We supply inspection equipment to a large builder of solar plants. Our terms are renegotiated every year, and each round they ask for quicker repairs and fewer different spares. We need a foldable camera quadcopter that one technician carries, opens and flies.

1. Volume: 20,000 a year.
2. It carries a thermal camera (640 x 512, 30 frames a second) and a colour camera, both held steady in flight. They look from 30° above the horizon to straight down, and 80° to either side without turning the aircraft.
3. It hovers for 42 minutes without accessories, and flies at up to 20 m/s.
4. Ready to fly, it weighs at most 1,300 g. It can also lift 0.85 kg of accessories under the belly, within a take-off limit of 2 kg.
5. Folded, with the propellers off, it fits a case pocket of 270 x 150 x 130 mm. Opening it and fitting propellers take no tools. A propeller must not fit the wrong rotor.
6. Opened, it stays open at full power and full speed.
7. The battery is changed by hand and holds less than 100 Wh, so that it may travel on passenger flights.
8. A hard landing puts 60 N upward on any one foot, or 30 N rearward on a front foot. Nothing may break.
9. Standing on flat ground, the camera is at least 12 mm clear.
10. It senses obstacles ahead, behind, above, below and on both sides.
11. It works outdoors in dry weather, from 0 to 40 °C.
12. It takes a microSD card and a USB-C plug with a grip of 12.35 x 6.5 mm. Both openings are covered against dust.
13. The depot changes the complete camera unit with a screwdriver, without opening the hull. Wherever function allows, one spare fits several places.

# The design

**Energy first, then two levels of rotors**

The 100 Wh limit settles the battery. A 7.1 Ah lithium polymer cell holds 3.85 x 7.1 = 27.3 Wh. Four make 109 Wh, which is too much, so I take three: 82 Wh at 11.55 V. For 42 minutes the whole aircraft may draw 82 / 0.7 = 117 W.

That asks for large, slow propellers. At a budget of 1,110 g each rotor lifts 2.7 N. With a disc of 286 mm the ideal power is about 11.4 W a rotor, 46 W in all. Propellers of 230 mm would need 57 W, and would lose about a fifth of the flight time. I take 286 mm, with two hinged blades each.

Such discs overlap in plan, because the motors stand 350 mm apart across and only 246 mm along. So the front motor seats lie at 84.5 mm and the rear ones at 35 mm above ground. The same step solves the folding: the front arms fold back above the rear arms, which fold forward. With all arms at one level, one of each pair would have to move out by at least an arm's width, 11 mm a side. The folded width would grow from 133 to 155 mm, past the pocket.

Each rotor leans 5° about its arm. At the peak thrust of 8.6 N this gives 0.75 N sideways at about 0.21 m from the centre, or 0.16 N m of yaw. That is as much as the motor's own reaction, and in the same sense.

The motors are bought 2209 outrunners, 750 rpm/V, driving directly. They give 12.7 mN m/A: 0.089 N m at 7 A and 0.159 N m at the 12.5 A limit. I expect 4.9 N and 8.6 N of thrust from these. Two 4 x 9 x 4 ball bearings carry the shaft.

**An arm that holds itself open**

A screw or a separate lock can be forgotten, so the hinge has to hold by itself. At peak, cant and motor reaction both push an arm toward folding: 0.75 N x 0.15 m + 0.159 = 0.27 N m. I allow 0.11 N m more for drag at 20 m/s.

Each hinge is a cartridge: a splined shaft screwed to the frame, a sliding face cam, a spring, and a barrel keyed into the arm. The spring has 1.7 mm wire, a mean diameter of 8.5 mm and three coils, so about 45 N/mm. At the front stop it is 2.67 mm short of its free length and gives 120 N. On ramps of 30° at 4.35 mm radius, with a friction of 0.1, the cam alone holds 120 x 4.35 x tan 35.7° = 375 N mm. Friction in splines, thrust washer and bearings should raise this to about 0.48 N m. The margin depends on friction, so I nickel-plate the cam and pack the cartridge with grease.

Shaft, cam and barrel are stainless steel 420, metal injection moulded and hardened: splines and lobes come out of the tool, and only the bearings are ground. One set of parts serves all four corners. The wires pass round the barrel in a slot between two rings of the knuckle, so nothing pinches them when the arm folds.

A hard landing sets the structure. At the rear, 60 N at 153 mm is 9.2 N m. The barrel's two bearings, about 18 mm apart, turn that into some 515 N each. Hence the frame has bulkheads between the hinges and webs from each screw boss to the walls. Frame and arms are moulded in PA6-GF30; the shells, which carry little, are PC-ABS.

An arm is an 11 mm wide channel, closed by a welded lid. Left open, it would twist easily, and only the edges of its sides would carry the tension underneath. Where the channel begins, the closed section has 2.4 mm sides and sees about 26 MPa. The cut-outs round the wires may double that.

**Propellers that cannot be swapped**

The hub goes on with a push and a quarter turn against the rotor's spin, so drive tightens it. A spring lifts its lugs into recesses 0.7 mm deep. Clockwise lugs are 5 mm wide and 12.8 mm across their ends; anticlockwise ones are 3.4 and 14.6 mm. Neither enters the other's mount.

**Keeping the picture still**

Two axes would steady the horizon, but looking 80° aside would mean turning the aircraft. I use three, each with a hollow-shaft motor of 22 mm that gives 6 mN m rated and 15 peak. With the pitch and roll axes close to the centre of what they carry, little torque goes into holding. The yaw axis turns about 122 g, roughly 1.1 x 10⁻⁴ kg m², so the peak reaches 300°/s in some 40 ms. A zinc cap and a sliding brass bar balance the camera against its pitch motor.

The links are die-cast aluminium, ribbed in the corner. Four silicone bellows of about 0.63 N/mm carry some 140 g, which floats at √(2,520 / 0.14) / 2π = 21 Hz. The rotors turn at about 62 Hz in hover, well above it. Only round, loose bundles of fine wire and micro-coax cross the gimbal axes. The whole unit hangs on a carrier with four screws from below, and its leads plug in at the hatch.

**Inside the hull**

The battery slides in from the tail over a plastic deck, and two sprung latches hold it. Under the deck lies the drive board, as near as possible to the battery's blades, since four motors at their limit take 50 A. Under that come a die-cast heat plate and the main board. A 25 mm fan draws air through a grille behind the gimbal and out of slits in the flanks. At its free flow of 4 m³/h, the processor's 4 W warm the air by 3 K.

Twelve small cameras look out in pairs in six directions. Castings keep all pairs but the lower one in line. The satellite receiver floats on gel under the hood. The compass sits in the foot of the left front leg, far from the power wiring, and each front leg holds a radio antenna.

At 20,000 a year, moulds and dies are worth having for nearly every shape. They ask for draft, even walls of about 1.3 mm and rounded inside corners. Flat pieces are stamped or die-cut.

**Order of work**

Main board, heat plate and fan go into the frame. Each arm is wired through its open channel, its lid is welded, its hinge goes in, and it is lowered into its socket. The wires are soldered to the drive board above the frame, then board and deck are screwed down. The top shell, belly cover, gimbal and propellers follow.

The price of this order is that a motor's leads run through a welded arm to soldered joints. A dead motor lifts off its pod once the leg is off and its screws can be reached, but unless its leads are spliced there it takes a new arm with it, and that means opening the hull and soldering.

**Against the brief**

- Volume: moulds, dies and bought parts suit 20,000 a year. Not costed.
- Camera view: the travel is met, with 45° up, 135° down and 100° each way. A clear view to 80° aside is missed, as a front leg stands at about 83° and so in the picture. Nearer the hull, the legs would hit the folded rear arms. Looking up and aside, a front rotor is in the way too: its blades turn about 81 mm above the camera's axis, so at 30° up the line of sight is at their height 81 / tan 30° = 140 mm out, and from about 35° aside it meets them. May a leg and the blades show in the picture?
- Steadiness of the picture: to be tested.
- Hover for 42 minutes: missed. It holds only at 1,110 g with the pack flown empty. I estimate the parts at 1,180 g, which means about 128 W and 38 minutes, without reserve. It needs three cells of 8.6 Ah, together 99 Wh and some 67 g heavier; they are about 19 mm longer, so the latches behind them must move back. At 99 / 0.7 = 141 W it may weigh about 1,260 g, only 13 g above 1,180 + 67, so whatever locks, webs, legs and mount add beyond that must be saved elsewhere.
- Speed of 20 m/s: to be tested.
- Mass: not shown yet. I estimate about 1,180 g as drawn, against 1,300 g. The larger pack makes it about 1,250 g; with the other changes it is to be weighed.
- Accessories: missed. The peak thrust of 34 N is enough for 2 kg, but hovering there takes all of the motors' rating. There is no mount, and 0.85 kg would bring it to 2.03 kg. It needs a belly mount, lower cameras that the load does not cover, and a heat test of the motors at 2 kg. The larger pack leaves at most 0.75 kg: is that enough?
- Folded size: met as drawn, 239 x 133 x 115 mm in a pocket of 270 x 150 x 130 mm; with the larger pack and longer legs about 246 x 133 x 129 mm, which leaves 1 mm in height. With propellers on it is about 270 mm wide. The rear arms must fold first.
- No tools, no swapped propellers: met. Arms and propellers go by hand, and the wrong lugs are 1.3 mm too wide or too long for a mount's opening.
- Staying open: missed. With friction the front hinges should hold about 0.48 against 0.38 N m. The rear ones hold about 0.46, but in forward flight drag pushes them open. Vibration can take the friction away; the front ramps alone hold 0.30 N m, and an arm may fold in flight. Each hinge needs a lock that snaps in by itself and opens by hand.
- Battery: met, 82 Wh, changed by hand.
- 60 N on a foot: missed, for want of margin. I expect up to 90 MPa in the frame against about 110 for the conditioned material, a margin of 1.2 where I would like 1.5. The webs must thicken until it is below 110 / 1.5 = 73 MPa, and then the landing is to be tested.
- 30 N rearward: missed. The arm folds away at about 4 N instead of resisting; the aircraft may tip, and a blade may touch the ground. The lock must carry 30 N x 0.13 m = 3.9 N m, to be tested with arm and frame.
- Ground clearance: missed in the worst pose. It is 15 mm with the camera level, but the gimbal has no brake. Tilted, the camera comes down to about 10 mm; rolled to its stop, to about 4 mm; with both at once, to less than 1 mm. The link beside it comes down to about 1 mm. All four legs must be 14 mm longer, since the bellows also give 1.37 / 2.52 = 0.54 mm under the gimbal's weight and the arms bend a little; folded, it is then 115 + 14 = 129 mm high. Clearance and folded height are to be measured.
- Obstacles: all six directions are covered. The rear pair is only 19 mm apart against 64 mm in front, so it judges distance less far. Range to be tested.
- 0 to 40 °C: to be tested. The air slits are open, so rain stays excluded.
- Card and plug: the openings are 12.5 x 6.8 mm, under soft doors; the sockets behind them are not drawn, and must be placed on the main board in line with the openings. The card passes easily; the plug has under 0.1 mm a side across its width, so its fit is to be tested, and the opening widened if it binds.
- Repairs: met for the camera unit. Hinge parts and lenses fit all four corners; lids and legs fit left and right. The arms are handed. A dead motor still means a splice or a new arm: is that quick enough for the depot, or must I find room for a plug in the pod?

These changes are not yet in the model that follows. Hinge locks, stronger frame, longer legs, larger pack, the weight to be saved, belly mount and the sockets for card and plug all hold up its release, and so do your answers on the leg and the blades in the picture, on the accessories and on the motor repair.

design.py (build123d, millimetres) builds the pieces and their assembly, and ends with product, the parts list, where each made piece names the folder of its shop programs. Its other words: bodies: what moves as one, the first standing still; joins: how the copies of a body hold; joints: a tree, each at 0 in the pose drawn; stops: copies that meet at the end of a range; followers: pushed along until they touch; springs: their two ends; cables: drawn only; order: each copy with the way it comes from, and how far; show: about six seconds of the product at work; yearly: how many are made in a year; spec: the ratings, loads, sizes and flows of such a product; drives: what moves each axis; tools: tool points with their payload; balances: it walks, flies, swims or balances. Part 1 of 4:

FILE: design.py
import math
from functools import cache

from build123d import *


SUB, CUT_TO = Mode.SUBTRACT, Mode.INTERSECT
FLANK, FRONT = Plane.YZ, Plane.XZ  # outlines in (y, z) drawn along +x; in (x, z) drawn along -y
SIDES = (1, -1)  # left, right
WALL = 1.3  # shells
DRAFT, RIB_DRAFT, DIE_DRAFT, SHUT_DRAFT = 1, 0.6, 1.5, 3.5  # degrees; the last where steel shuts on steel
CORNER_R, ROOT_R = 0.6, 0.4  # inside corners of the mouldings: between walls, and at the root of a rib or boss
GATE_ROOM = 0.6  # depth of a pocket that clears the stub of a neighbour's gate
BOSS_D, PILOT_D, CLEAR_D = 4.4, 1.6, 2.3  # for 2 mm thread-forming screws
M16_CLEAR = 1.8

# ---- Skin. Rows: y, half width at the seam, shoulder x, shoulder z, crown z, rise of the sensor deck
TOP_ROWS = [(-137, 11, 10, 85, 85.5, 0), (-135.5, 21, 19.5, 87, 88, 0), (-133, 29, 27.5, 88.5, 90, 0), (-128, 36.5, 35, 90, 92, 0), (-120, 39, 37.5, 91, 94.5, 0),
            (-100, 40.5, 38.5, 91.5, 98.5, 0), (-82, 42, 40.5, 92, 100.5, 0), (-72, 43.5, 42.7, 92.3, 101.5, 0), (-63, 45.7, 45.2, 92.8, 102, 0), (-55, 42.5, 41.5, 93.5, 102.5, 0),
            (-49, 35.5, 33.5, 95.5, 103, 0), (-43, 32.4, 29.5, 97, 103.3, 0), (-34, 32.7, 28.5, 98.5, 103.7, 0), (-26, 33.3, 28.5, 100, 104, 0), (-19, 33.5, 28, 104.5, 111, 0),
            (-8, 33.5, 28, 106.5, 112, 0), (4, 33.5, 28, 108, 112.3, 0.7), (14, 33.5, 28, 109.5, 112.3, 2), (40, 33.5, 28, 110, 112.3, 2), (68, 33.5, 28, 110, 112.3, 2),
            (74, 32.8, 27.3, 109, 111.8, 2), (80, 29.5, 24, 105, 108.5, 1.5)]
# Rows under the seam: y, half width at the seam, chine x, chine z, keel z, 0
NOSE_ROWS = [(-137, 11, 10, 74.5, 74, 0), (-135.5, 21, 19.5, 72, 71.5, 0), (-133, 29, 27.5, 70, 69.5, 0), (-128, 36.5, 35.5, 68, 68, 0), (-120, 39, 38.5, 67.5, 67.5, 0),
             (-100, 40.5, 40, 66.5, 66.5, 0), (-82, 42, 41.5, 65.5, 65.5, 0), (-72, 43.5, 43, 65.5, 65.5, 0), (-63, 45.7, 45.5, 65.5, 65.5, 0), (-55, 42.5, 42, 65.5, 65.5, 0),
             (-49, 35.5, 35, 65.5, 65.5, 0), (-42, 27, 26.5, 65.5, 65.5, 0)]
TOP_SECTIONS, NOSE_SECTIONS = 64, 34
HULL_ROWS = [(-66, 32), (-43, 32), (-22, 33.5), (82, 33.5)]  # y, half width at the seam
BELLY_Z = 26.5
SEAM = [(-170, 80.5), (-131, 80.5), (-74, 74), (-45, 74), (-14, 61), (32.5, 61), (34, 52), (110, 52)]  # y, z of the joint between top shell and frame
WAIST = [(-137, 80.5), (-74, 74), (-45, 74), (-14, 61), (90, 61)]  # y, z of the widest line
SILL_Z = SEAM[-1][1]
TAIL_Y, BAY_Y, TAIL_WALL = 77, -60, 1.8  # rear wall; wall behind the gimbal
EAR = [(18, 31.5), (30, 31.5), (35, 36.5, 3), (52.5, 36.5, 10), (52.5, 62, 14), (46, 74.5, 7), (18, 74.5)]  # plan of the rear hinge ears
EAR_CROWN = [(SILL_Z, 0, 0), (54, 0.35, 0), (55.8, 1.5, 0.7), (57.8, 3.7, 2.4), (60, 6.6, 5)]  # z, inset, further inset of the side under the rear rotor
EAR_FOOT = [(SILL_Z, 0), (32, 0.35), (30, 2.3)]
EYE_X, EYE_Y, EYE_Z, EYE_D, EYE_BACK = 32, -133, 80, 14.6, -122.5  # forward stereo pair
EYE_RING = (3, 0.35)  # the front of each barrel is stepped down to a ring: length, step
BEZEL_BAND = [(0, 82.6), (12, 82.8, 20), (31, 86.8), (31, 73.2), (13, 79.6, 10), (0, 79.6)]  # x, z
BEZEL_PLAN = [(13, -136.8, 40), (26, -133.8, 10), (33, -130.5)]
VISOR = [(0, -25.3), (13, -25.3, 20), (24, -27, 1.5), (24, -22.5, 2), (15, -20, 20), (0, -20)]  # plan of the black arc ahead of the hump
WINDOW_D, WINDOW_T, NOSE_LENS = 11.5, 0.7, (5.5, 0.6)  # across and height of the lens in a forward window
DECK_EYES_Y, DECK_EYE_Z = (21.5, 65.5), 113.6  # upward and sideways pairs; a window's seat
SIDE_EYE_X, SIDE_EYE_Z = 27, 102.6
REAR_EYE_X, REAR_EYE_Y, REAR_EYE_Z = 9.5, 75.4, 101.5
GILL_PITCH, GILL_W, GILL_SCOOP = 9.8, 2, (2.2, 0.45)  # the scoop ahead of each slit: width, depth
UPPER_GILLS, LOWER_GILLS = (5, -19.5, 67.5, 6.5, 86.5), (3, 8, 39.5, -5, 55)  # count, first y, foot z, lean, head z
PORT_Y, PORT_Z, PORT_W, PORT_H = -49, 41.2, 12.5, 6.8  # takes the 12.35 x 6.5 grip of a USB-C plug, or a microSD card
DOOR_RIM, DOOR_SEAT, TETHER_Z, TETHER_D, TETHER_X = 0.7, 0.6, 46.2, 1.3, 22.5  # the door's rim lies in a rebate, and it hangs on a barbed stalk
LATCH_NOTCH = [(80, 69.7), (67, 69.7, 1), (64, 73, 1), (64, 88, 1), (67, 91.3, 1), (80, 91.3)]
SHELL_SCREWS = [(28, -112, 81), (30, -88, 81), (40.5, 67.5, SILL_Z)]  # x, y, top of the tower
TOWER_FLOOR = 1.4

# ---- Arms. Rows: distance from the hinge, underside of the channel, top
MOTOR_X, MOTOR_Y, CANT = 175, 123, 5  # each rotor leans about its arm
ARM_HALF, ARM_WALL, LID_T, ARM_EDGE = 5.5, 1.4, 1.3, 2.8
KNUCKLE_D, KNUCKLE_H, KNUCKLE_PLAY = 18, 16, 0.3
WIRE_WAY_R, WIRE_WAY_Z = (7.6, 6.3), (4, 11.7)  # slot round the barrel between the knuckle's two rings: on the wires' side and on the other
HEEL_R, HEEL_ANGLE = 12.3, 66  # the heel of a front knuckle is its open stop: 45 mm2 on a buttress of the frame
POD_D, POD_H, POD_FLOOR = 29.4, 10, 1.8
ARMS = {"front": dict(hinge=(37.5, -63, 70), motor=(MOTOR_X, -MOTOR_Y, 84.5), swing=110.8, lean=8, leg_d=(14.6, 11),
                      rows=[(3, 71.3, 85.8), (14, 71.3, 85.8), (21, 71.7, 92.5), (122, 76.5, 92.5), (129, 76, 87), (135, 75.2, 83.8), (140, 75, 83.4)]),
        "rear": dict(hinge=(42, 47, 35.5), motor=(MOTOR_X, MOTOR_Y, 35), swing=-116, lean=CANT, leg_d=(13.4, 11.4),
                     rows=[(3, 36.8, 51.3), (17.5, 36.8, 51.3), (21, 33.8, 52.8), (119, 28, 44), (124, 27.3, 40), (138, 25.6, 34.4), (143, 25.4, 33.8)])}
ARM_RIBS = (45, 72, 99)
ROOT_WALLS = [(15, 2.4), (ARM_RIBS[0], ARM_WALL), (ARM_RIBS[-1], ARM_WALL)]  # distance, side wall: the root is a closed section as far as the first
TONGUE, SHEAR_BITE = (1.2, 1.6), 0.3  # shear joint of a lid: width and height of a tongue, and what melts of it
TENON = (10.2, 12.6, -2.2, 2.2)  # ties the lid into the knuckle
LEG_SCREW_R, LEG_FLANGE, LEG_ROOT, PAD_D, PAD_T = 10.8, 1.5, 3.4, 8, 2  # the flange thickens from rim to root
LENS_W, LENS_H, LIGHT_U = 12.6, 6.6, 10.2
LIGHT_BOARD = (11, 6.6, 0.8)
COMPASS_BOARD, COMPASS_PADS = (8, 12.5, 0.8), [(1.6 * (k - 1.5), 4.8) for k in range(4)]  # at the foot of the left front leg, far from the power wiring
COMPASS_SLOT = (3.3, 0.9, 8)  # ribs that take its edges: from the leg's axis, thickness, height

# ---- Hinge cartridge, from the underside of the knuckle
BARREL_D, BARREL_BORE, BARREL_FOOT, BARREL_TOP, BARREL_FLOOR = 11.9, 10.4, -2.6, 16.8, -1.2  # its foot turns in a socket of the frame
KEY_W, KEY_R, KEY_Z, KEY_ANGLE, BARREL_GRIP, FOOT_PLAY = 2, 7.3, 12.8, 25, 0.045, 0.2  # the keys carry torque and thrust; the taper only takes up the play
PIN_D, SPLINE_D, SPLINE_W, SPLINE_PLAY = 4.6, 6.3, (2.2, 1.4), 0.1  # four splines guide the cam; the pair under its lobes is wider, so that it goes on one way only
JOURNAL_D, COLLAR_D, JOURNAL_PLAY = 4.5, 10.8, 0.04  # ground after hardening
FLANGE_Z, FLANGE_T, FLANGE_HOLES, FLANGE_RIM = BARREL_TOP + 0.3, 1.6, [(-10.3, 7.2), (-10.3, -7.2)], 2.8
FLANGE_SCREW, FLANGE_BOSS_D, FLANGE_PILOT = (2.9, 9.5), 6.4, 2.35
# A lobe is a roof: gentle slopes of 20 degrees send the arm toward the nearer stop from anywhere, and ramps of 30 degrees press it there.
# The cam is nickel plated, so that it does not gall, and the cartridge packed with MoS2 grease, for a friction of 0.1; the slopes would stall at 0.22 and the ramps lock at 0.45
LOBE_H, LOBE_TIP, LOBE_KNEE, LOBE_R = 2.15, 2, 22, (3.7, 5)  # height; degrees from the middle to the end of the tip and of the gentle slope
LOBE_SLOPES = (0.028, 0.044)  # mm a degree; the ramps run on 8 degrees past the rear arms' stops and 11 past the front ones'
CAM_D, CAM_T = 10.1, 2
SPRING_SEAT_Z = 15.6
HINGE_SPRING = dict(wire=1.7, outer=10.2, active_coils=3, free_length=14.9)
SHIM_T, LEAD_IN = 0.5, 0.3

# ---- Bulkheads and webs that carry the hinges into the hull
BULKHEAD_T, BULKHEAD_TOP, WIRE_SILL, BOSS_CORE = 1.9, 85.5, 73.5, 3.2
HAUNCH_X, HAUNCH_SPREAD = 16.5, 1.2  # from here a bulkhead thickens toward the boss at its end, by so much a side
BULKHEAD_TOPS = {"bay": [(6, 76), (8, 77.5), (11, BULKHEAD_TOP)], "nose": [(7, 78.3), (11, BULKHEAD_TOP)], "rear": [(8.5, 44.5), (16, 47.6)]}  # x, z; the wires cross in the middle
NECK_ANGLE, NECK_FACES = 138, (7.7, 10.85)  # the hull's corner runs aslant behind a front knuckle: the way to it from the hinge, its outer and inner face
NECK_X, NECK_PROFILE = 31, [(-55.5, BULKHEAD_TOP), (-53, BULKHEAD_TOP), (-50, 77), (-47.5, 73.8), (-45, 73.8), (-42, 72.5)]  # the side wall, carried through the chin: y, z
REAR_TIES, TIE_HEAD = {"flank": (31.7, 31), "tail": (32.2, 76), "ear": (50, 65)}, [(30, 58), (35, 58), (42.5, SILL_Z)]  # where the ties meet the walls; y, z of the flank's tie

# ---- Rotor, from the motor's seat
MOTOR_D, MOTOR_H, MOTOR_FOOT, MOTOR_HOLES_R, MOTOR_SHAFT = 27.5, 17, 3.5, 8, 4
MOUNT_D, MOUNT_H, MOUNT_LIP, MOUNT_SCREW_R, MOUNT_SCREW_SEAT = 20.8, 6.7, 1.7, 7.5, 4
SPIGOT_D, LUG_T, LUG_CATCH, LUG_PLAY, HUB_PLAY = 7.6, 1.5, 0.7, 0.15, 0.2  # bayonet; the hub slides and turns on the shaft
LUGS = {-1: (5, 6.4), 1: (3.4, 7.3)}  # width and reach, for a clockwise and an anticlockwise rotor: neither hand enters the other's mount
SPRING_PLATE = (9, 4.2, 0.3)  # wider than the mount's mouth, so that it keeps the spring in
BAR_Z, BAR_T, ROOT_T, CAP_T, RIVET_GRIP = 25.1, 1.9, 3.3, 1.6, 6  # the hub goes down 1.3 before its rivets meet the mount
CAP_COLLAR, CAP_RIB = (6.4, 4.4, 0.9), 1  # collars round the rivets and the shaft, joined by a rib
WASHER = (7.8, 4.8, 0.3)  # as fitted: its 11 N keep the blade flat on the hub, and hold it against its weight
PIVOT_R, PIVOT_D, ROOT_D, HUB_POST_D, BAR_D = 8.5, 4.6, 9.4, 7, 9
LUG_TOP = MOTOR_H + MOUNT_H - MOUNT_LIP + LUG_CATCH
BLADE_Z = BAR_Z + BAR_T + ROOT_T / 2
CAP_Z = BLADE_Z + ROOT_T / 2 + WASHER[2]
PROP_SPRING = dict(wire=0.5, outer=6, active_coils=2, free_length=7.2, fitted_length=round(LUG_TOP - LUG_T - SPRING_PLATE[2] - MOTOR_H, 1))
# Rows from the pivot: distance, leading edge, trailing edge, thickness, blade angle
BLADE_ROWS = [(3, 4, -4, 2.6, 0), (7, 4.3, -4.3, 2.7, 3), (12, 7, -7, 2.4, 13), (19, 10.5, -12, 2.1, 18), (29, 12, -16, 1.9, 19.5), (50, 11, -16, 1.7, 17),
              (85, 8.5, -13.5, 1.5, 12.5), (115, 6.8, -12, 1.4, 10), (138, 5.5, -11, 1.3, 9)]
TRAILING_EDGE, NOSE_RUN, CAMBER, BLADE_RISE, BLADE_SECTIONS = 0.3, 1, 0.04, 3.5, 24
BLADE_WALL, TAIL_RUN = 0.9, 0.85  # the section keeps the least wall that fills until this far from its trailing edge
BLADE_TIP = [(-10, 20), (115, 20), (124, 7, 6), (135, -7.5, 3), (134.5, -20), (-10, -20)]
ROTOR_ANGLES = {("front", 1): 86, ("front", -1): 139, ("rear", 1): 135, ("rear", -1): 44}  # from +x
FOLDED_SPLAY = {"front": 12, "rear": 32}  # of the folded blades from their arm
BLADE_SWING = 180 - math.degrees(math.asin((HUB_POST_D + ROOT_D) / 2 / PIVOT_R))  # until the root meets the hub's post

# ---- Gimbal
PITCH_Y, ROLL_Z = -111, 32.5  # both axes pass through the centre of what they carry
GIMBAL_D, GIMBAL_H, GIMBAL_HOLES_R, GIMBAL_BORE = 22, 8.5, 6.5, 4.2  # motors; the plugs of the bundles, 2.6 x 1.2 end on, pass the bore
MOTOR_PILOT, MOTOR_PIN, PILOT_H, PILOT_PLAY = 8, 1.5, 0.9, (0.04, 0.1)  # a spigot centres each motor face and a pin clocks it: their holes, height and play
STATOR_PIN_R, STATOR_PIN_AT = 8, {"yaw": 90, "roll": 65, "pitch": 115}  # no stator fits another's seat
GIMBAL_TRAVEL = {"yaw": (-100, 100), "roll": (-45, 45), "pitch": (-135, 45)}
STOP_LUG, STOP_LUG_AT = 8, {"yaw": 90, "roll": 90, "pitch": 0}  # half the angle of the rotor's lug, and where it stands in its stator
LINK_A, LINK_B = 30, {"yaw": 35, "roll": 31}  # from where the axes cross to the inner and the outer motor seat
LINK_W, LINK_T, LINK_B_T, LINK_FLOOR, LINK_BEND = 11, 2.9, {"yaw": 2.1, "roll": 3.1}, 1.3, 6
LINK_RIB_T, LINK_RIB = 2.2, [(LINK_A - 5.5, 8), (LINK_A - 9, 4.3), (8.5, 0)]  # two ribs brace the corner: x, depth under the outer leg
LINK_WIRE_Y, WIRE_HOLE_D, COVER_T, COVER_REACH, COVER_BOSS = 20.5, 5, 1, 24.5, (19, 0.3)
YAW_Y, YAW_Z = PITCH_Y + LINK_B["roll"] + GIMBAL_H - LINK_A, ROLL_Z + LINK_B["yaw"]
PLATE, PLATE_Z, PLATE_T, SPACER_H = (44, 33), YAW_Z + GIMBAL_H, 1, 2
DAMPERS, DAMPER_NECK = [(x, y) for x in (17, -17) for y in (11.5, -11.5)], 6
DAMPER_BORE, BELLOWS_D, BELLOWS_WALL, BELLOWS_RISE = 4.6, 10.4, 0.65, 0.7
ROOF_Z = 70.3  # recess over the gimbal
RECESS = [(0, -124), (24, -124, 4), (34, -113, 6), (34, -87, 4), (26, -77.5, 4), (26, BAY_Y + 0.5), (0, BAY_Y + 0.5)]
HATCH = (-22.8, 22.8, -118.8, -79.7)  # the finished gimbal goes in from below, on its carrier
GIMBAL_CARRIER = [(24.5, -120.5, 2), (24.5, -103.5), (30, -102, 1.5), (30, -96, 1.5), (24.5, -94.5), (24.5, -78, 1.5), (20, -71.5, 1.5)]
GIMBAL_CARRIER_SCREWS = [(27, -99), (17, -74.5)]
CAMERA_X, CAMERA_Y, CAMERA_HALF = (-24.5, LINK_A - GIMBAL_H), (-15.8, 14.2), 17.5  # from where the axes cross
FACE_T, CAMERA_WALL, CAMERA_R = 3, 1.2, 3.5
THERMAL_X, COLOUR_X, HOOD_W, COLOUR_D = -9.5, 12, 23, 9.5
FACE_PANEL, CAMERA_SIDE_SCREW = (18.3, 0.25), (10, 10.5)  # reach and depth of the sunk panel round the colour lens; y, z
CAMERA_BACK_SCREWS = [(THERMAL_X, 7), (THERMAL_X, -7), (COLOUR_X, 0)]  # x, z
ACCESS_D, PITCH_PAD = 16.6, 0.6
CAP_H = 4  # the cap on the free side weighs against the pitch motor
TRIM, TRIM_Y, TRIM_SCREWS_Z, TRIM_SLIDE = (5, 6, 27), -7.5, (10.5, -10.5), 1  # so does a brass bar inside, which slides either way to trim the pitch
CORE_Y, CORE_HALF, CAMERA_BOARD, CAMERA_BOARD_T = -3.3, 10.5, (-17, 17, -8, 14), 0.8
CAMERA_BOARD_SCREWS, CAMERA_BOARD_Z = [(THERMAL_X + dx, 9) for dx in (-4, 7)], -CORE_HALF - SPACER_H - CAMERA_BOARD_T
CAMERA_SOCKETS = {"thermal": (-10.5, -4.5), "colour": (10.5, 10), "video": (10.5, -4.5), "gyro": (14.6, 2.6)}
GRILLE, GRILLE_T = [(20, 29.5, 7), (27, 37, 10), (29, 64.5, 1.5)], 1  # x, z

# ---- Battery
PACK_HALF, PACK_FRONT, PACK_Z, PACK_SPLIT, PACK_WALL, PACK_R = 26.3, -31, (53.3, 92), 70, 1.2, 2.2
HEAD_Y = TAIL_Y + 0.3
DIRECTOR = (0.4, 0.35)  # base and height of the ridge on the tray's rim, which melts into the lid
HEAD_UP = [(PACK_SPLIT, 31.2, 89), (81, 30.8, 87.5), (89, 29.5, 84.8), (92.6, 27.8, 82)]  # z, half width, rear y
HEAD_DOWN = [(PACK_SPLIT, 31.2, 89), (62, 30.8, 88), (56, 29.5, 85.3), (52.8, 27.8, 82)]
CELL, CELL_Y, CELL_GUARD = (48, 92, 11.3), 25, (44, 32, 0.25)
LATCH_Z, LATCH_Y, LATCH_STEM, LATCH_H, LATCH_TRAVEL, GUIDE_X = 80.5, 74.2, 1.6, 10, 1.8, 17
CATCH_X, CATCH_Y, CATCH_BITE, CATCH_UNDERCUT, CATCH_PLAY = 29.4, 60.2, 1.3, 12, 0.5  # a pull draws the barb further in
LATCH_SPRING = dict(wire=0.5, outer=5, active_coils=14, free_length=41, fitted_length=31.2)
PLUG_HALF, SOCKET_Z, CONTACTS = 11, (57, 69.6), [2.5 * (k - 3.5) for k in range(8)]  # three blades a pole, and two for the bus
CELL_Z = [PACK_Z[0] + PACK_WALL + k * CELL[2] for k in range(3)]
TAB_X, TAB = 16.5, (10, 0.3)  # every cell has the same two tabs; the middle cell lies turned over
CELL_FRONT, CELL_PAD, CELL_PADS_Z = CELL_Y - CELL[1] / 2, (18, 5, 1.5), (58, 81.5)  # pads each side of the barrier keep room for the folded tabs
BARRIER, BARRIER_Y, THERMISTOR, THERMISTOR_AT = (49.4, 34.6, 0.5), CELL_FRONT - CELL_PAD[2], (18, 4, 0.5), (18, 74.5)
BLADE_SLOT, PLUG_Y = (1.1, 4.6), PACK_FRONT - 4.6  # where the plug is soldered
BUTTON_D, BUTTON_H = 9, 6.5
CHARGE_LIGHTS_X, PIPE_D, PIPE_L = (-14, -9, 9, 14), 2, 5.4  # four lights beside the button show the charge, and that the pack is on

# ---- Boards and what carries them
MAIN_BOARD, MAIN_Z, MAIN_T = (-27.5, 27.5, -58, 42), 38.5, 1
MAIN_SCREWS = [(x, y) for x in (22, -22) for y in (-37, 17)]
CHIP_AT, CHIP, GAP_PAD = (0, -12), (19, 19, 1.8), (16, 16, 0.8)  # a 1 mm pad, squeezed by a fifth
SINK_Z, SINK_T, FIN_TOP, FINS_X = 42.3, 1.2, 47.5, [-15, -10, -5, 0, 5, 10, 15]
DRIVE_BOARD, DRIVE_Z, DRIVE_T = (-26, 26, -44, 62), 48, 1.6
DRIVE_SCREWS = [(x, y) for x in (21.5, -21.5) for y in (-25, 30)]
PHASE_PADS = {end: [(x, y) for x in (22.7, 18.2, 13.7)] for end, y in (("front", -36.2), ("rear", 54.2))}  # left side
LIGHT_PADS = {"front": [(x, -42) for x in (9.5, 7.5)], "rear": [(9.5, y) for y in (52.5, 50.5, 48.5)]}
LOOM_X = -0.5  # the flat loom runs straight: both its sockets have pin 1 on the left
DRIVE_SOCKET, GIMBAL_PADS = (LOOM_X, 57), [(-2, -42.2), (-4.4, -42.2)]  # the socket is under the board
MAIN_SOCKETS = {"gimbal": (-0.1, -45.3), "nose": (14.9, -53), "satellite": (13.3, -45.3), "drive": (LOOM_X, 37.8), "deck": (4.5, 31), "belly": (-6.1, 31)}
UNDER_MAIN = ("deck", "belly")  # reached through the belly's opening
COAX_PADS, FAN_PADS = [(7.1, -45.3), (-7.1, -45.3)], [(18, -53.5), (18, -51.5)]
GPS_SOCKET, COMPASS_SOCKET, BAROMETER_AT, FOAM = (0, 16), (4, -12), (-7, -13), (7, 7, 2.5)
GIMBAL_SOCKETS = {"supply": (-4, 17.3), "main": (4.8, 17.6), "video": (4.8, 12), "yaw": (-14, 17), "roll": (14, 17), "pitch": (3.6, -11.8), "gyro": (-4, -11.8)}
SENSE_PADS, THERMISTOR_PADS = [(2, -1), (-2, -1)], [(-22, 5), (-22, 3)]
BUTTON_PADS, CHARGE_PADS = ([(way * 2 * (k - 3), y) for k in range(7)] for way, y in ((1, 14.5), (-1, -7.2)))  # the two boards face opposite ways
LIGHT_LEADS = [(0, -1.9), (-2, -1.9), (2, -1.9)]  # plus, red, green
SOCKET_H, STRIP_H = 4.3, 1.2  # a wire socket; a mated board-to-flex strip
DECK_T, DECK_CUP = 1.2, 1.4
FAN_S, FAN_T, FAN_Z, FAN_PITCH, FAN_HOLE, FAN_HUB = 25, 10, 54.5, 20, 2.8, 14
GPS_Y, GPS_Z, GPS_BOARD, GPS_T, GPS_SCREWS = -62, 89, (40, 40), 1, [(x, y) for x in (16, -16) for y in (16, -16)]
PATCH = (25, 25, 4)
GIMBAL_BOARD, GIMBAL_BOARD_T = (-22, 22, -15, 21), 1
BMS_BOARD, BMS_Y, BMS_Z, BMS_T = (48, 34), BARRIER_Y - BARRIER[2] - CELL_PAD[2], 72.5, 1
CHARGE_BOARD, CHARGE_T = (-17, 17, -9, 6), 0.8  # about the button
TAB_PADS = [(side * TAB_X, z + CELL[2] / 2 - BMS_Z) for side, z in ((-1, CELL_Z[0]), (1, CELL_Z[-1]))]  # the stack's minus and plus
CARRIER_Z, CARRIER_T, CARRIER_SCREWS = 101.4, 1.2, [(0, 32.5), (0, 54.5)]
BRACKET_T, BRACKET_FOOT, BRACKET_SCREWS = 1.4, 68.8, [(15, -127), (-15, -127)]
EYE_L, EYE_BASE, EYE_BARREL = 9, 8, 7  # vision camera
EYE_SEAT, SEAT_RIM, CLOSE_D = 0.8, 1.1, 2.2  # its base stands in a pocket; the castings sit on their screws by close holes
BELLY_Y, BELLY_T, BELLY_HOLE, BELLY_COVER = 2, 1.6, (-10.5, 10.5, -27, 38), (-17.5, 17.5, -34, 45)  # the floor stays whole between the rear hinges
SPRUE_Y, SPRUE_ROOM_D = -30.3, 6  # the frame is filled from under the cover
BELLY_SCREWS = [(x, y) for x in (14, -14) for y in (-30, 5.5, 41)]
BELLY_EYES_Y, SONARS_Y, LANDING_LIGHT_Y, SONAR_D = (BELLY_Y - 22.5, BELLY_Y + 22.5), (BELLY_Y - 10, BELLY_Y + 10), BELLY_Y, 10


# ======== Shapes that many pieces use
def slope(degrees):
    return math.tan(math.radians(degrees))


def polar(r, degrees):
    return r * math.cos(math.radians(degrees)), r * math.sin(math.radians(degrees))


def along(line, at):
    """The height of a polyline at a place."""
    (a, p), (b, q) = next((pair for pair in zip(line, line[1:]) if at <= pair[1][0]), line[-2:])
    return p + (q - p) * (at - a) / (b - a)


def both(points):
    """Points on the left side and their twins on the right."""
    return [(side * x, *rest) for x, *rest in points for side in SIDES]


def closed(half):
    """A symmetric outline from its left half."""
    half = [p for p in half if p[0]]
    return [*half, *((-x, *rest) for x, *rest in reversed(half))]


def box_outline(x0, x1, y0, y1, r=0):
    return [(x0, y0, r), (x1, y0, r), (x1, y1, r), (x0, y1, r)]


def outline(points, inset=0):
    """A closed wire through corners (x, y) or (x, y, radius), moved inward by inset."""
    corners = [Vector(p[0], p[1]) for p in points]
    turn = math.copysign(1, sum(a.cross(b).Z for a, b in zip(corners, corners[1:] + corners[:1])))
    ends, edges = [], []
    for k, corner in enumerate(corners):
        a, b = (corner - corners[k - 1]).normalized(), (corners[(k + 1) % len(corners)] - corner).normalized()
        corner += Vector(-a.Y - b.Y, a.X + b.X) * (turn * inset / (1 + a.dot(b)))
        r = points[k][2] if len(points[k]) > 2 else 0
        r = r and max(r - inset * turn * math.copysign(1, a.cross(b).Z), 0.2)
        half = math.acos(a.dot(b)) / 2
        ends.append((corner - a * r * math.tan(half), corner + (b - a).normalized() * r * (1 / math.cos(half) - 1), corner + b * r * math.tan(half), r))
    for (start, middle, end, r), following in zip(ends, ends[1:] + ends[:1]):
        edges += ([Edge.make_three_point_arc(start, middle, end)] if r else []) + [Edge.make_line(end, following[0])]
    return Wire(edges)


def prism(points, z0, z1, draft=0, inset=0, at=Plane.XY):
    """An outline at height z0, drawn to z1 and narrowing on the way by the draft."""
    foot = at * outline(points, inset).moved(Pos(0, 0, z0))
    if not draft:
        return Solid.extrude(Face(foot), at.z_dir * (z1 - z0))
    return Solid.make_loft([foot, at * outline(points, inset + abs(z1 - z0) * slope(draft)).moved(Pos(0, 0, z1))], ruled=True)


def block(x0, x1, y0, y1, z0, z1):
    return Solid.make_box(abs(x1 - x0), abs(y1 - y0), abs(z1 - z0), Plane((min(x0, x1), min(y0, y1), min(z0, z1))))


def rib(x0, x1, y0, y1, tip, root, draft=0.6):
    """A rib with these sizes at its tip, thickening toward its root."""
    return prism(box_outline(x0, x1, y0, y1), tip, root, -draft)


def post(x, y, tip, root, d, draft=0, at=Plane.XY):
    """A round boss or hole of diameter d at its tip, widening toward its root."""
    plane, height = Plane(at.from_local_coords((x, y, tip)), at.x_dir, at.z_dir * math.copysign(1, root - tip)), abs(root - tip)
    return Solid.make_cone(d / 2, d / 2 + height * slope(draft), height, plane) if draft else Solid.make_cylinder(d / 2, height, plane)


def pilot(x, y, mouth, depth, d=PILOT_D):
    """A cored hole for a thread-forming screw."""
    return post(x, y, mouth + depth, mouth - math.copysign(1, depth), d - 0.05, RIB_DRAFT)


def turned(profile, start=0, end=360):
    """A profile of (r, z) turned about z."""
    return Solid.revolve(Face(Plane.XZ * outline(profile)), abs(end - start), Axis.Z).rotate(Axis.Z, min(start, end))


def fan(r, tip, root, start, end, draft=0):
    """A slice of a round post, between two angles."""
    return turned([(0, tip), (r, tip), (r + abs(root - tip) * slope(draft), root), (0, root)], start, end)


def paired(shape):
    return [shape, shape.mirror(Plane.YZ)]


def stepped(points, levels, inset=0, ruled=True):
    """An outline carried through levels of (z, inset)."""
    return Solid.make_loft([outline(points, inset + more).moved(Pos(0, 0, z)) for z, more in levels], ruled)


def spindle(points, half, draft, z=0):
    """An outline that narrows both ways from its parting plane at z."""
    return stepped(points, [(z - half, half * slope(draft)), (z, 0), (z + half, half * slope(draft))])


def ring(outer, inner, z0, z1):
    return turned(box_outline(inner / 2, outer / 2, z0, z1))


def nosed(d, tip, root):
    """A round with a lead-in at its tip."""
    return turned([(0, tip), (d / 2 - LEAD_IN, tip), (d / 2, tip + math.copysign(LEAD_IN, root - tip)), (d / 2, root), (0, root)])


def corners(part, least=0, way=-1):
    """The sharp inside corners that are longer than least; with way 1, the outside ones, which are the inside corners of the shell round a room."""
    sides = {}
    for face in part.faces():
        for edge in face.edges():
            if edge.length > least:
                sides.setdefault(edge, []).append((face.normal_at(edge @ 0.5), edge % 0.5))
    return ShapeList(edge for edge, ((normal, heading), *other) in sides.items() if other and way * normal.cross(other[0][0]).dot(heading) > 0.6)


def eased(shape, r, up=1):
    """With the edges round its top rounded, or those round its foot."""
    return shape.fillet(r, shape.edges().group_by(Axis.Z)[-(up > 0)])


def even(rows, count):
    """Rows at even steps, on curves that pass through the given ones and never overshoot them."""
    steps = [math.hypot(b[0] - a[0], max(abs(v - u) for u, v in zip(a[1:], b[1:]))) for a, b in zip(rows, rows[1:])]
    rates = [[(v - u) / h for u, v in zip(a, b)] for a, b, h in zip(rows, rows[1:], steps)]
    slopes = [rates[0], *([2 * p * q / (p + q) if p * q > 0 else 0 for p, q in zip(a, b)] for a, b in zip(rates, rates[1:])), rates[-1]]
    out = []
    for i in range(count):
        s, k = i * sum(steps) / (count - 1), 0
        while k < len(steps) - 1 and s > steps[k]:
            s, k = s - steps[k], k + 1
        t, h = s / steps[k], steps[k]
        out.append([(1 + 2 * t) * (1 - t) ** 2 * a + t * (1 - t) ** 2 * h * p + t * t * (3 - 2 * t) * b + t * t * (t - 1) * h * q
                    for a, b, p, q in zip(rows[k], rows[k + 1], slopes[k], slopes[k + 1])])
    return out


def flowing(rows, count, wall, past):
    """A smooth body along y that reaches past the seam; with a wall, the room inside it."""
    net, up = [], math.copysign(1, rows[-1][4] - along(SEAM, rows[-1][0]))
    for y, half, sx, sz, crown, rise in even(rows, count):
        seam = along(WAIST, y)
        flank = [(half + past * slope(1.5), seam - up * past), (half, seam), (half - 0.6 * abs(sz - seam) * slope(1.5) - 0.1 * (half - sx), seam + 0.6 * (sz - seam))]
        deck = [(f * sx, crown + (sz - crown) * f ** 3 + rise * (f < 0.4)) for f in (1, 0.7, 0.52, 0.45, 0.37, 0.3, 0)]
        net.append([Vector(x, y, z) for x, z in flank + deck])
    if wall:
        def inward(i, k):
            lengthwise = net[min(i + 1, count - 1)][k] - net[max(i - 1, 0)][k]
            ways = [(b - a).normalized() for a, b in zip(net[i][max(k - 1, 0):], net[i][max(k - 1, 0) + 1:k + 2])] if net[i][k].X else [Vector(-1, 0, 0)]
            across = (ways[0] + ways[-1]).normalized()
            return net[i][k] + across.cross(lengthwise).normalized() * (up * wall / across.dot(ways[0]) ** 0.5)
        tracks = [[inward(i, k) for i in range(count)] for k in range(len(net[0]))]
        places = [max(track[0].Y for track in tracks), *(tracks[1][i].Y for i in range(1, count))]
        net = [[Vector(along([(p.Y, p.X) for p in track], y), y, along([(p.Y, p.Z) for p in track], y)) for track in tracks] for y in places]
        net = [[row[0] + Vector(0, 0, -up), *row[1:]] for row in net]
    sections = []
    for i, row in enumerate(net):
        row = [p + Vector(0, up * (p.Z - WAIST[0][1]) * slope(DRAFT) * max(1 - i / 8, 0), 0) for p in row]  # draft at the tip
        poles = row + [Vector(-p.X, p.Y, p.Z) for p in row[-2::-1]]
        knots = [0] * 3 + list(range(len(poles) - 2)) + [len(poles) - 3] * 3
        sections.append(Wire([Edge.make_bspline(poles, knots, 3), Edge.make_line(poles[-1], poles[0])]))
    return Solid.make_loft(sections)


# ======== Where the arms stand
def arm_length(end):
    return math.dist(ARMS[end]["hinge"][:2], ARMS[end]["motor"][:2])


def arm_angle(end, side):
    (hx, hy, _), (mx, my, _) = ARMS[end]["hinge"], ARMS[end]["motor"]
    return math.degrees(math.atan2(my - hy, side * (mx - hx)))


def hand(end, side):
    """1 where the arm folds anticlockwise seen from above; its rotor turns the other way."""
    return side * int(math.copysign(1, ARMS[end]["swing"]))


def arm_place(end, side):
    x, y, _ = ARMS[end]["hinge"]
    return Pos(side * x, y) * Rot(0, 0, arm_angle(end, side))


def hinge_place(end, side):
    """The cartridge's x points along the middle of the arm's swing."""
    return arm_place(end, side) * Pos(0, 0, ARMS[end]["hinge"][2]) * Rot(0, 0, side * ARMS[end]["swing"] / 2)


def seat(end, lean):
    """The motor's seat in the arm."""
    return Pos(arm_length(end), 0, ARMS[end]["motor"][2]) * Rot(-lean * CANT, 0, 0)


def fan_of_swing(end, half):
    """The plan that an arm of this half width sweeps; its flanks are the two stops."""
    a, reach = abs(ARMS[end]["swing"]) / 2, 24
    flank = Vector(polar(reach, a)) + Vector(polar(half, a + 90))
    return [(-half / math.sin(math.radians(a)), 0), (flank.X, -flank.Y), (1.5 * reach, 0), (flank.X, flank.Y)]


def hinge_pockets(end, z0, z1, half=ARM_HALF, draft=RIB_DRAFT):
    """Room for knuckle, heel and arm, narrowest at z0."""
    pocket = prism(fan_of_swing(end, half), z0, z1, -draft).fuse(post(0, 0, z0, z1, KNUCKLE_D + 2 * KNUCKLE_PLAY + 0.2, RIB_DRAFT))
    if end == "front":
        pocket = pocket.fuse(fan(HEEL_R + KNUCKLE_PLAY, z0, z1, -ARMS[end]["swing"] / 2 - HEEL_ANGLE, 0, RIB_DRAFT))
    return paired(pocket.moved(hinge_place(end, 1)))


def shoulder_pockets():
    """The top shell's flanks lean as the front arm's do, so that a folded arm bears over its whole height."""
    rise = ARMS["front"]["hinge"][2] + KNUCKLE_H + KNUCKLE_PLAY - ARMS["front"]["rows"][0][1]
    return hinge_pockets("front", KNUCKLE_H + KNUCKLE_PLAY, -6, ARM_HALF + 0.03 - rise * slope(DRAFT), DRAFT)


def flange_bosses(end):
    """The tops of the inner and the outer boss under the left hinge's flange."""
    return sorted(((hinge_place(end, 1) * Pos(x, y, FLANGE_Z)).position for x, y in FLANGE_HOLES), key=lambda p: p.X)


def web(a, b, top, foot, t=WALL):
    """A rib between two places in plan, t thick at its top."""
    (ax, ay, *_), (bx, by, *_) = a, b
    return rib(0, math.hypot(bx - ax, by - ay), -t / 2, t / 2, top, foot).moved(Pos(ax, ay) * Rot(0, 0, math.degrees(math.atan2(by - ay, bx - ax))))


def under_profile(profile, at=FLANK):
    """All that lies under a line of (y, z), or of (x, z)."""
    return prism([(profile[0][0], 0), *profile, (profile[-1][0], 0)], -100, 100, at=at)


def bulkhead(name, boss, y, foot):
    """Runs across the hull between two bosses."""
    top = BULKHEAD_TOPS[name][-1][1]
    line = both([*BULKHEAD_TOPS[name][:-1], (BULKHEAD_TOPS[name][-1][0], top), (boss.X + 1, top)])
    return web((-boss.X, y), (boss.X, y), top + 1, foot, BULKHEAD_T) & under_profile(sorted(line), FRONT)


def haunch(name, y, end, foot):
    """Runs from a bulkhead aslant into its boss."""
    return web((HAUNCH_X, y), end, BULKHEAD_TOPS[name][-1][1], foot, BULKHEAD_T - 0.2)


def flank_tie(foot):
    """Rises over the sill to meet the higher wall ahead of the ear."""
    return web(flange_bosses("rear")[0], REAR_TIES["flank"], TIE_HEAD[0][1], foot, WALL + 0.2)


def rear_webs():
    """A hard landing puts 520 N on a flange. A bulkhead ties the inner bosses across the hull, and webs tie each boss to the walls and to the barrel's socket."""
    (inner, outer), (x, y, z) = flange_bosses("rear"), ARMS["rear"]["hinge"]
    spokes = [inner, outer, *(Vector(x, y) + Vector(polar(12, angle)) for angle in (arm_angle("rear", 1), -90))]
    with BuildPart() as webs:
        add([post(boss.X, boss.Y, SILL_Z + 1, BELLY_Z, FLANGE_BOSS_D, RIB_DRAFT) for boss in (inner, outer)])
        add([flank_tie(BELLY_Z), web(inner, outer, z + 3, BELLY_Z), *(web(outer, REAR_TIES[wall], SILL_Z + 1, BELLY_Z) for wall in ("tail", "ear"))])
        add([web((x, y), end, z - KNUCKLE_PLAY - 0.1, BELLY_Z) for end in spokes])
        add([haunch("rear", inner.Y, (inner.X, inner.Y + side * HAUNCH_SPREAD), BELLY_Z) for side in SIDES])
        fillet(corners(webs.part, 15), CORNER_R)
        mirror(about=Plane.YZ)
        add(bulkhead("rear", inner, inner.Y, BELLY_Z))
    return webs.part


NECK_AT = Pos(*ARMS["front"]["hinge"][:2]) * Rot(0, 0, NECK_ANGLE)


def neck_corners(face, top):
    """All that lies outside a face of the hull's slanted front corners."""
    return paired(rib(0, face, -8, 12, top, BELLY_Z - 1).moved(NECK_AT))


def neck_wall(foot):
    return web((NECK_X, NECK_PROFILE[0][0]), (NECK_X, NECK_PROFILE[-1][0]), BULKHEAD_TOP, foot, BULKHEAD_T - 0.2)


def front_bulkheads():
    """The inner boss hands its load to a bulkhead that stands on the bay's wall, and to the side wall, which runs on through the chin to meet it;
    the outer boss, which also backs the open stop, is tied across the body, back to the inner one and forward to a screw tower."""
    (inner, outer), roof, floor = flange_bosses("front"), ROOF_Z + WALL / 2, NOSE_ROWS[-1][4] + WALL / 2
    tower, recess_wall = Vector(SHELL_SCREWS[1][:2]), RECESS[-2][0] + WALL / 2
    with BuildPart() as walls:
        add([post(boss.X, boss.Y, boss.Z, floor, FLANGE_BOSS_D, RIB_DRAFT) for boss in (inner, outer)])
        add(rib(KNUCKLE_D / 2, HEEL_R + 0.1, -5, 0.5, BULKHEAD_TOP, floor).rotate(Axis.Z, -HEEL_ANGLE).moved(arm_place("front", 1)))  # buttress of the heel
        add([web((recess_wall, outer.Y), outer, roof + 1, floor, BULKHEAD_T + 0.4), web((recess_wall, inner.Y), (recess_wall, outer.Y), WIRE_SILL, roof, WALL - 0.1)])
        add(web(outer, tower + (Vector(outer.X, outer.Y) - tower).normalized() * 2.6, SHELL_SCREWS[1][2] - 0.5, floor))
        add(haunch("bay", BAY_Y, inner, roof))
        add([rib(NECK_FACES[1] - 1.6, NECK_FACES[1], -2.8, 6, BULKHEAD_TOP, floor).moved(NECK_AT), neck_wall(floor) & under_profile(NECK_PROFILE)])
        mirror(about=Plane.YZ)
        add([bulkhead("bay", inner, BAY_Y, roof), bulkhead("nose", outer, outer.Y, roof)])
    return walls.part


def boss_cores(more=0):
    """The tall bosses under the flanges are cored from below."""
    return [post(x, y, z - FLANGE_SCREW[1] - 1.6 + more, z - 26, BOSS_CORE + 2 * more, RIB_DRAFT) for x, y, z in FLANGE_BOSSES if y > 0 or abs(x) > RECESS[-2][0]]


# ======== Skin
@cache
def hood(wall=0):
    return flowing(TOP_ROWS, TOP_SECTIONS, wall, 14)


@cache
def chin(wall=0):
    return flowing(NOSE_ROWS, NOSE_SECTIONS, wall, 8)


@cache
def hull(wall=0):
    sections = [closed([(21, BELLY_Z, 8), (half - 2.6, 35.5, 12), (half - 0.25, 52, 60), (half + 0.6, 84 + 2 * wall)]) for _, half in HULL_ROWS]
    return Solid.make_loft([FRONT * outline(section, wall).moved(Pos(0, 0, -y)) for section, (y, _) in zip(sections, HULL_ROWS)], ruled=True)


def past_seam(up, shift=0):
    """All that lies above (1) or below (-1) the seam."""
    return prism([*((y, z + shift) for y, z in SEAM), (SEAM[-1][0], 70 + 80 * up), (SEAM[0][0], 70 + 80 * up)], -80, 80, at=FLANK)


def ahead_of_tail(wall, up):
    """All that lies ahead of the rear wall, which leans forward away from the sill."""
    y, lean = TAIL_Y - wall, up * slope(DRAFT)
    return prism([(-160, 0), (y + SILL_Z * lean, 0), (y - (130 - SILL_Z) * lean, 130), (-160, 130)], -70, 70, at=FLANK)


def gill_outlines(count, y, foot, lean, head, ahead=0):
    return [[(y + k * GILL_PITCH + dy, z, 0.6) for dy, z in ((-ahead, foot), (GILL_W, foot), (lean + GILL_W, head), (lean - ahead, head))] for k in range(count)]


def gills(*sizes):
    return [prism(slot, side * 28.5, side * 38, at=FLANK) for slot in gill_outlines(*sizes) for side in SIDES]


def gill_scoops(skin, *sizes):
    return [twin for scoop in gill_outlines(*sizes, GILL_SCOOP[0]) for twin in paired(prism(scoop, 28.5, 38, inset=-0.1, at=FLANK).cut(skin(GILL_SCOOP[1])))]


def dumbbell(play, y0, y1):
    """The bezel's outline, drawn along y."""
    band = prism(closed(BEZEL_BAND), -y0, -y1, inset=-play, at=FRONT)
    return band.fuse(*(post(side * EYE_X, EYE_Z, -y0, -y1, EYE_D + 0.4 + 2 * play, at=FRONT) for side in SIDES))


def bezel_seat():
    return dumbbell(0.1, EYE_BACK, EYE_Y - 12)


def window_seat(at):
    """The recess for a window and the hole behind it; z of the plane looks out."""
    return post(0, 0, 0, 1.2, WINDOW_D + 0.2, at=at).fuse(post(0, 0, -3.5, 0.5, EYE_BARREL + 0.8, at=at))


def dimple(at):
    """The hollow under a side eye's brow."""
    return post(0, 0, WINDOW_T - 0.15, 6, WINDOW_D + 1, 14, at)


DECK_EYES = [Plane((0, y, DECK_EYE_Z)) for y in DECK_EYES_Y]
SIDE_EYES = [Plane((side * SIDE_EYE_X, y, SIDE_EYE_Z), (0, 1, 0), (side, 0, 0)) for y in DECK_EYES_Y for side in SIDES]
REAR_EYES = [Plane((side * REAR_EYE_X, REAR_EYE_Y, REAR_EYE_Z), (1, 0, 0), (0, 1, 0)) for side in SIDES]
NOSE_EYES = [Plane((side * EYE_X, EYE_Y + WINDOW_T, EYE_Z), (1, 0, 0), (0, -1, 0)) for side in SIDES]
BELLY_EYES = [Plane((0, y, BELLY_Z - BELLY_T + WINDOW_T), (1, 0, 0), (0, 0, -1)) for y in BELLY_EYES_Y]
EYE_SETBACK = 2  # from a window's seat to the lens


def ear_crown(wall=0):
    sections = [outline([(x - pull * (x > ARMS["rear"]["hinge"][0]), *rest) for x, *rest in EAR], wall + inset * (1 - 0.15 * wall))
                .moved(Pos(0, 0, z - wall * math.sqrt(inset / EAR_CROWN[-1][1]) - (z == SILL_Z) * wall)) for z, inset, pull in EAR_CROWN]
    return paired(Solid.make_loft(sections))


def ear_foot(wall=0):
    return paired(stepped(EAR, [(SILL_Z + 3, -0.05), EAR_FOOT[1]] if wall else EAR_FOOT, wall))


def battery_mouth():
    half = PACK_HALF + 0.4
    return prism(closed([(half + 0.5, 45), (half, PACK_Z[1] + 0.3, 1)]), -TAIL_Y + 4, -TAIL_Y - 8, at=FRONT)


def latch_notches():
    return [prism(LATCH_NOTCH, side * 24, side * 40, at=FLANK) for side in SIDES]


def visor_slot(play=0):
    return prism(closed(VISOR), 94, 118, inset=play)

def top_room():
    """The room under the top shell, less the bosses and ribs that hang in it."""
    with BuildPart() as room:
        add(hood(WALL))
        add(ahead_of_tail(TAIL_WALL, 1), mode=CUT_TO)
        add(past_seam(1, -1), mode=CUT_TO)
        fillet(room.faces().sort_by(Axis.Y)[-1].edges().sort_by(Axis.Z)[-1], CORNER_R)
        add(paired(rib(15.5, 16.5, -10, 6, PACK_Z[1] + 0.3, 114)), mode=SUB)  # hold the battery down
        fillet(corners(room.part, 10, 1).filter_by_position(Axis.Z, SIDE_EYE_Z, DECK_EYE_Z), ROOT_R)
        add([eased(crown, CORNER_R) for crown in ear_crown(WALL)])
        add([post(x, y, z, z + (8 if z == SILL_Z else 20), BOSS_D, RIB_DRAFT) for x, y, z in both(SHELL_SCREWS)], mode=SUB)
        add([post(x, GPS_Y + y, GPS_Z + GPS_T + 1, 106, BOSS_D, RIB_DRAFT) for x, y in GPS_SCREWS], mode=SUB)
        add([post(x, y, CARRIER_Z + CARRIER_T, 116, BOSS_D, RIB_DRAFT) for x, y in CARRIER_SCREWS], mode=SUB)
        add([post(0, 0, -1.3, 3, WINDOW_D + 3, 10, eye) for eye in DECK_EYES], mode=SUB)  # pads behind the windows
        for y in DECK_EYES_Y:
            pad = [(y - 7.8, 113), (y - 7.2, SIDE_EYE_Z - 7.2, 6.5), (y + 7.2, SIDE_EYE_Z - 7.2, 6.5), (y + 7.8, 113)]
            lean = Plane((SIDE_EYE_X - 1.4, 0, SIDE_EYE_Z), (0, 1, 0), (1, 0, slope(DRAFT)))
            add(paired(prism([(a, b - SIDE_EYE_Z, *r) for a, b, *r in pad], 0, 10, at=lean)), mode=SUB)
        catch = [(CATCH_X, CATCH_Y), (36, CATCH_Y + (36 - CATCH_X) * slope(CATCH_UNDERCUT)), (36, CATCH_Y + 2.6), (CATCH_X, CATCH_Y + 1.3)]
        add(paired(prism(catch, LATCH_Z - 8, 104, -RIB_DRAFT)), mode=SUB)  # catches of the battery latches
    return room.part


@cache
def make_top_shell():
    with BuildPart() as shell:
        add(hood())
        add(ahead_of_tail(0, 1), mode=CUT_TO)
        add(ear_crown())
        add([post(0, 0, WINDOW_T, -10, WINDOW_D + 2.2, 9, eye) for eye in SIDE_EYES])  # brows over the side eyes
        add(past_seam(1), mode=CUT_TO)
        fillet(corners(shell.part).filter_by(lambda edge: abs(edge.center().X) > EAR[0][0] and edge.center().Z < EAR_CROWN[-1][0] + 2), CORNER_R)  # over the ears
        add(top_room(), mode=SUB)
        add([*(dimple(eye) for eye in SIDE_EYES), *(post(0, 0, WINDOW_T - 0.35, 2, WINDOW_D + 0.1, 60, eye) for eye in DECK_EYES)], mode=SUB)  # and a bevel round each deck window
        add([window_seat(eye) for eye in DECK_EYES + SIDE_EYES + REAR_EYES], mode=SUB)
        add([bezel_seat(), visor_slot(), battery_mouth(), *gills(*UPPER_GILLS)], mode=SUB)
        add(gill_scoops(hood, *UPPER_GILLS), mode=SUB)
        add(latch_notches(), mode=SUB)
        add(shoulder_pockets(), mode=SUB)
        pilots = [(x, y, z, 5.4) for x, y, z in both(SHELL_SCREWS)] + [(x, GPS_Y + y, GPS_Z + GPS_T + 1, 5.8) for x, y in GPS_SCREWS]
        pilots += [(x, y, CARRIER_Z + CARRIER_T, 5.6) for x, y in CARRIER_SCREWS]
        add([pilot(*at) for at in pilots], mode=SUB)
    return shell.part


def recess(wall=0):
    """The hollow under the nose in which the yaw link swings."""
    return prism(closed(RECESS), ROOF_Z + wall, 62, -DRAFT, inset=-wall)


PORT = box_outline(PORT_Y - PORT_W / 2, PORT_Y + PORT_W / 2, PORT_Z - PORT_H / 2, PORT_Z + PORT_H / 2, 2)


def port(side):
    """The opening, and the hole for the door's tether."""
    return [prism(PORT, side * 27.6, side * 35, at=FLANK), post(PORT_Y, TETHER_Z, side * 27.6, side * 35, TETHER_D + 0.3, at=FLANK)]


def door_flap(play=0):
    """The left door's outline with the ear over its tether, from the floor of its rebate outward."""
    flap = prism(PORT, 27, 35, inset=-DOOR_RIM - play, at=FLANK)
    ear = prism(box_outline(PORT_Y - 1.5, PORT_Y + 1.5, PORT_Z, TETHER_Z + 1.4, 1.2), 27, 35, inset=-play, at=FLANK)
    return flap.fuse(ear).cut(hull(DOOR_SEAT))


def nail_scoop():
    """Lets a nail under the door's lower edge."""
    return prism(box_outline(PORT_Y - 2.5, PORT_Y + 2.5, PORT_Z - PORT_H / 2 - DOOR_RIM - 1.6, PORT_Z - PORT_H / 2 - 0.3, 0.8), 27, 35, at=FLANK).cut(hull(DOOR_SEAT - 0.1))


def behind_bay(wall=0):
    """All that lies behind the wall of the gimbal bay, which leans by its draft."""
    lean = slope(RIB_DRAFT)
    return prism([(BAY_Y + wall + ROOF_Z * lean, 0), (100, 0), (100, 2 * ROOF_Z), (BAY_Y + wall - ROOF_Z * lean, 2 * ROOF_Z)], -70, 70, at=FLANK)


BAY_LEAN = Pos(0, BAY_Y, ROOF_Z) * Rot(RIB_DRAFT, 0, 0) * Pos(0, -BAY_Y, -ROOF_Z)
FAN_PLACE = BAY_LEAN * Pos(0, BAY_Y + WALL, FAN_Z) * Rot(-90, 0, 0)
FAN_SCREWS = [(FAN_PITCH / 2, FAN_PITCH / 2), (-FAN_PITCH / 2, -FAN_PITCH / 2)]
TOWERS = [(x, y, z, EAR_FOOT[-1][0] if z == SILL_Z else ROOF_Z) for x, y, z in both(SHELL_SCREWS)]  # x, y, top, foot
TOWER_BORE = 4.3
FLANGE_BOSSES = both([tuple(p) for end in ARMS for p in flange_bosses(end)])
CARRIER_TOP = ROOF_Z + WALL


def fan_holes():
    """The fan's inlet and screw holes."""
    return [post(x, FAN_Z - y, -BAY_Y + 2, -BAY_Y - 2.5, d, at=FRONT) for x, y, d in [(0, 0, 21), *((x, y, 3.7) for x, y in FAN_SCREWS)]]


def make_bay_grille():
    with BuildPart() as grille:
        add(prism(closed([*GRILLE, (FAN_S / 2 + 4, GRILLE[-1][1]), (FAN_S / 2 + 1, ROOF_Z - 2, 1.5)]), -BAY_Y, -BAY_Y + GRILLE_T, at=FRONT))
        for x, half in both([(2, 10), (6, 7.5), (10, 4.5)]):
            add(prism(box_outline(x - 1.4, x + 1.4, FAN_Z - half, FAN_Z + half, 1), -BAY_Y + 2, -BAY_Y - 1, at=FRONT), mode=SUB)
        add(fan_holes()[1:], mode=SUB)
    return grille.part


def barrel_socket(end):
    """Takes the barrel's foot, and the screw under it."""
    with BuildPart() as socket:
        add([eased(post(0, 0, BARREL_FOOT - 0.3, 1, BARREL_D + FOOT_PLAY, 0.5), ROOT_R, -1), post(0, 0, 0, -8, 6.6)])
        add(post(0, 0, -KNUCKLE_PLAY - LEAD_IN, 0, BARREL_D + FOOT_PLAY, 45))
        if end == "rear":
            add(eased(post(0, 0, BARREL_FOOT - 0.3 - WALL, -8, 13, 20), CORNER_R))
    return socket.part


def hinge_stop(end):
    """Takes the front arm when it is folded, and the rear one when it is open."""
    stop = rib(7, 12.5 if end == "front" else 22, ARM_HALF - 1, ARM_HALF + 1.5, KNUCKLE_H + 2, -6).rotate(Axis.Z, abs(ARMS[end]["swing"]) / 2)
    return paired(stop.moved(hinge_place(end, 1)))


def frame_room():
    """The room in the frame, with its corners rounded, less the roof of the recess and the hinges' pads and stops."""
    webs = rear_webs()
    with BuildPart() as nose:
        add(chin(WALL))
        add(recess(WALL), mode=SUB)
        fillet(corners(nose.part, way=1).filter_by_position(Axis.Y, EYE_Y + 3, BAY_Y), CORNER_R)
    with BuildPart() as ears:
        add(ear_foot(WALL)[0])
        add([webs, *hinge_stop("rear")], mode=SUB)
        fillet(corners(ears.part, 4, 1).filter_by(lambda edge: edge.center().X > EAR[1][0] - 1 and edge.center().Z < SILL_Z), ROOT_R)
        mirror(about=Plane.YZ)
    with BuildPart() as room:
        add(hull(WALL))
        add(ahead_of_tail(WALL, -1), mode=CUT_TO)
        add(behind_bay(WALL), mode=CUT_TO)
        add(neck_corners(NECK_FACES[1], BULKHEAD_TOP), mode=SUB)
        fillet(corners(room.part, way=1).filter_by_position(Axis.Z, BELLY_Z, ROOF_Z + 10), CORNER_R)
        add([webs, *paired(neck_wall(PORT_Z))], mode=SUB)
        add([post(x, y, MAIN_Z, BELLY_Z, BOSS_D, RIB_DRAFT) for x, y in MAIN_SCREWS], mode=SUB)
        fillet(corners(room.part, 5, 1).filter_by_position(Axis.Z, BELLY_Z, BELLY_Z + 2), CORNER_R)  # the roots on the floor
        add([nose.part, ears.part])
        pad = post(0, 0, -KNUCKLE_PLAY + 0.2, -8, BARREL_D + 3.6, DRAFT)
        add([twin for end in ARMS for twin in paired(pad.moved(hinge_place(end, 1)))] + hinge_stop("front"), mode=SUB)
        add([rib(x - 2.6, x + 2, y - 0.6, y + 0.6, 70, 28) if x > 0 else rib(x - 2, x + 2.6, y - 0.6, y + 0.6, 70, 28) for x, y in both([(32.2, -8)])], mode=SUB)
    return room.part
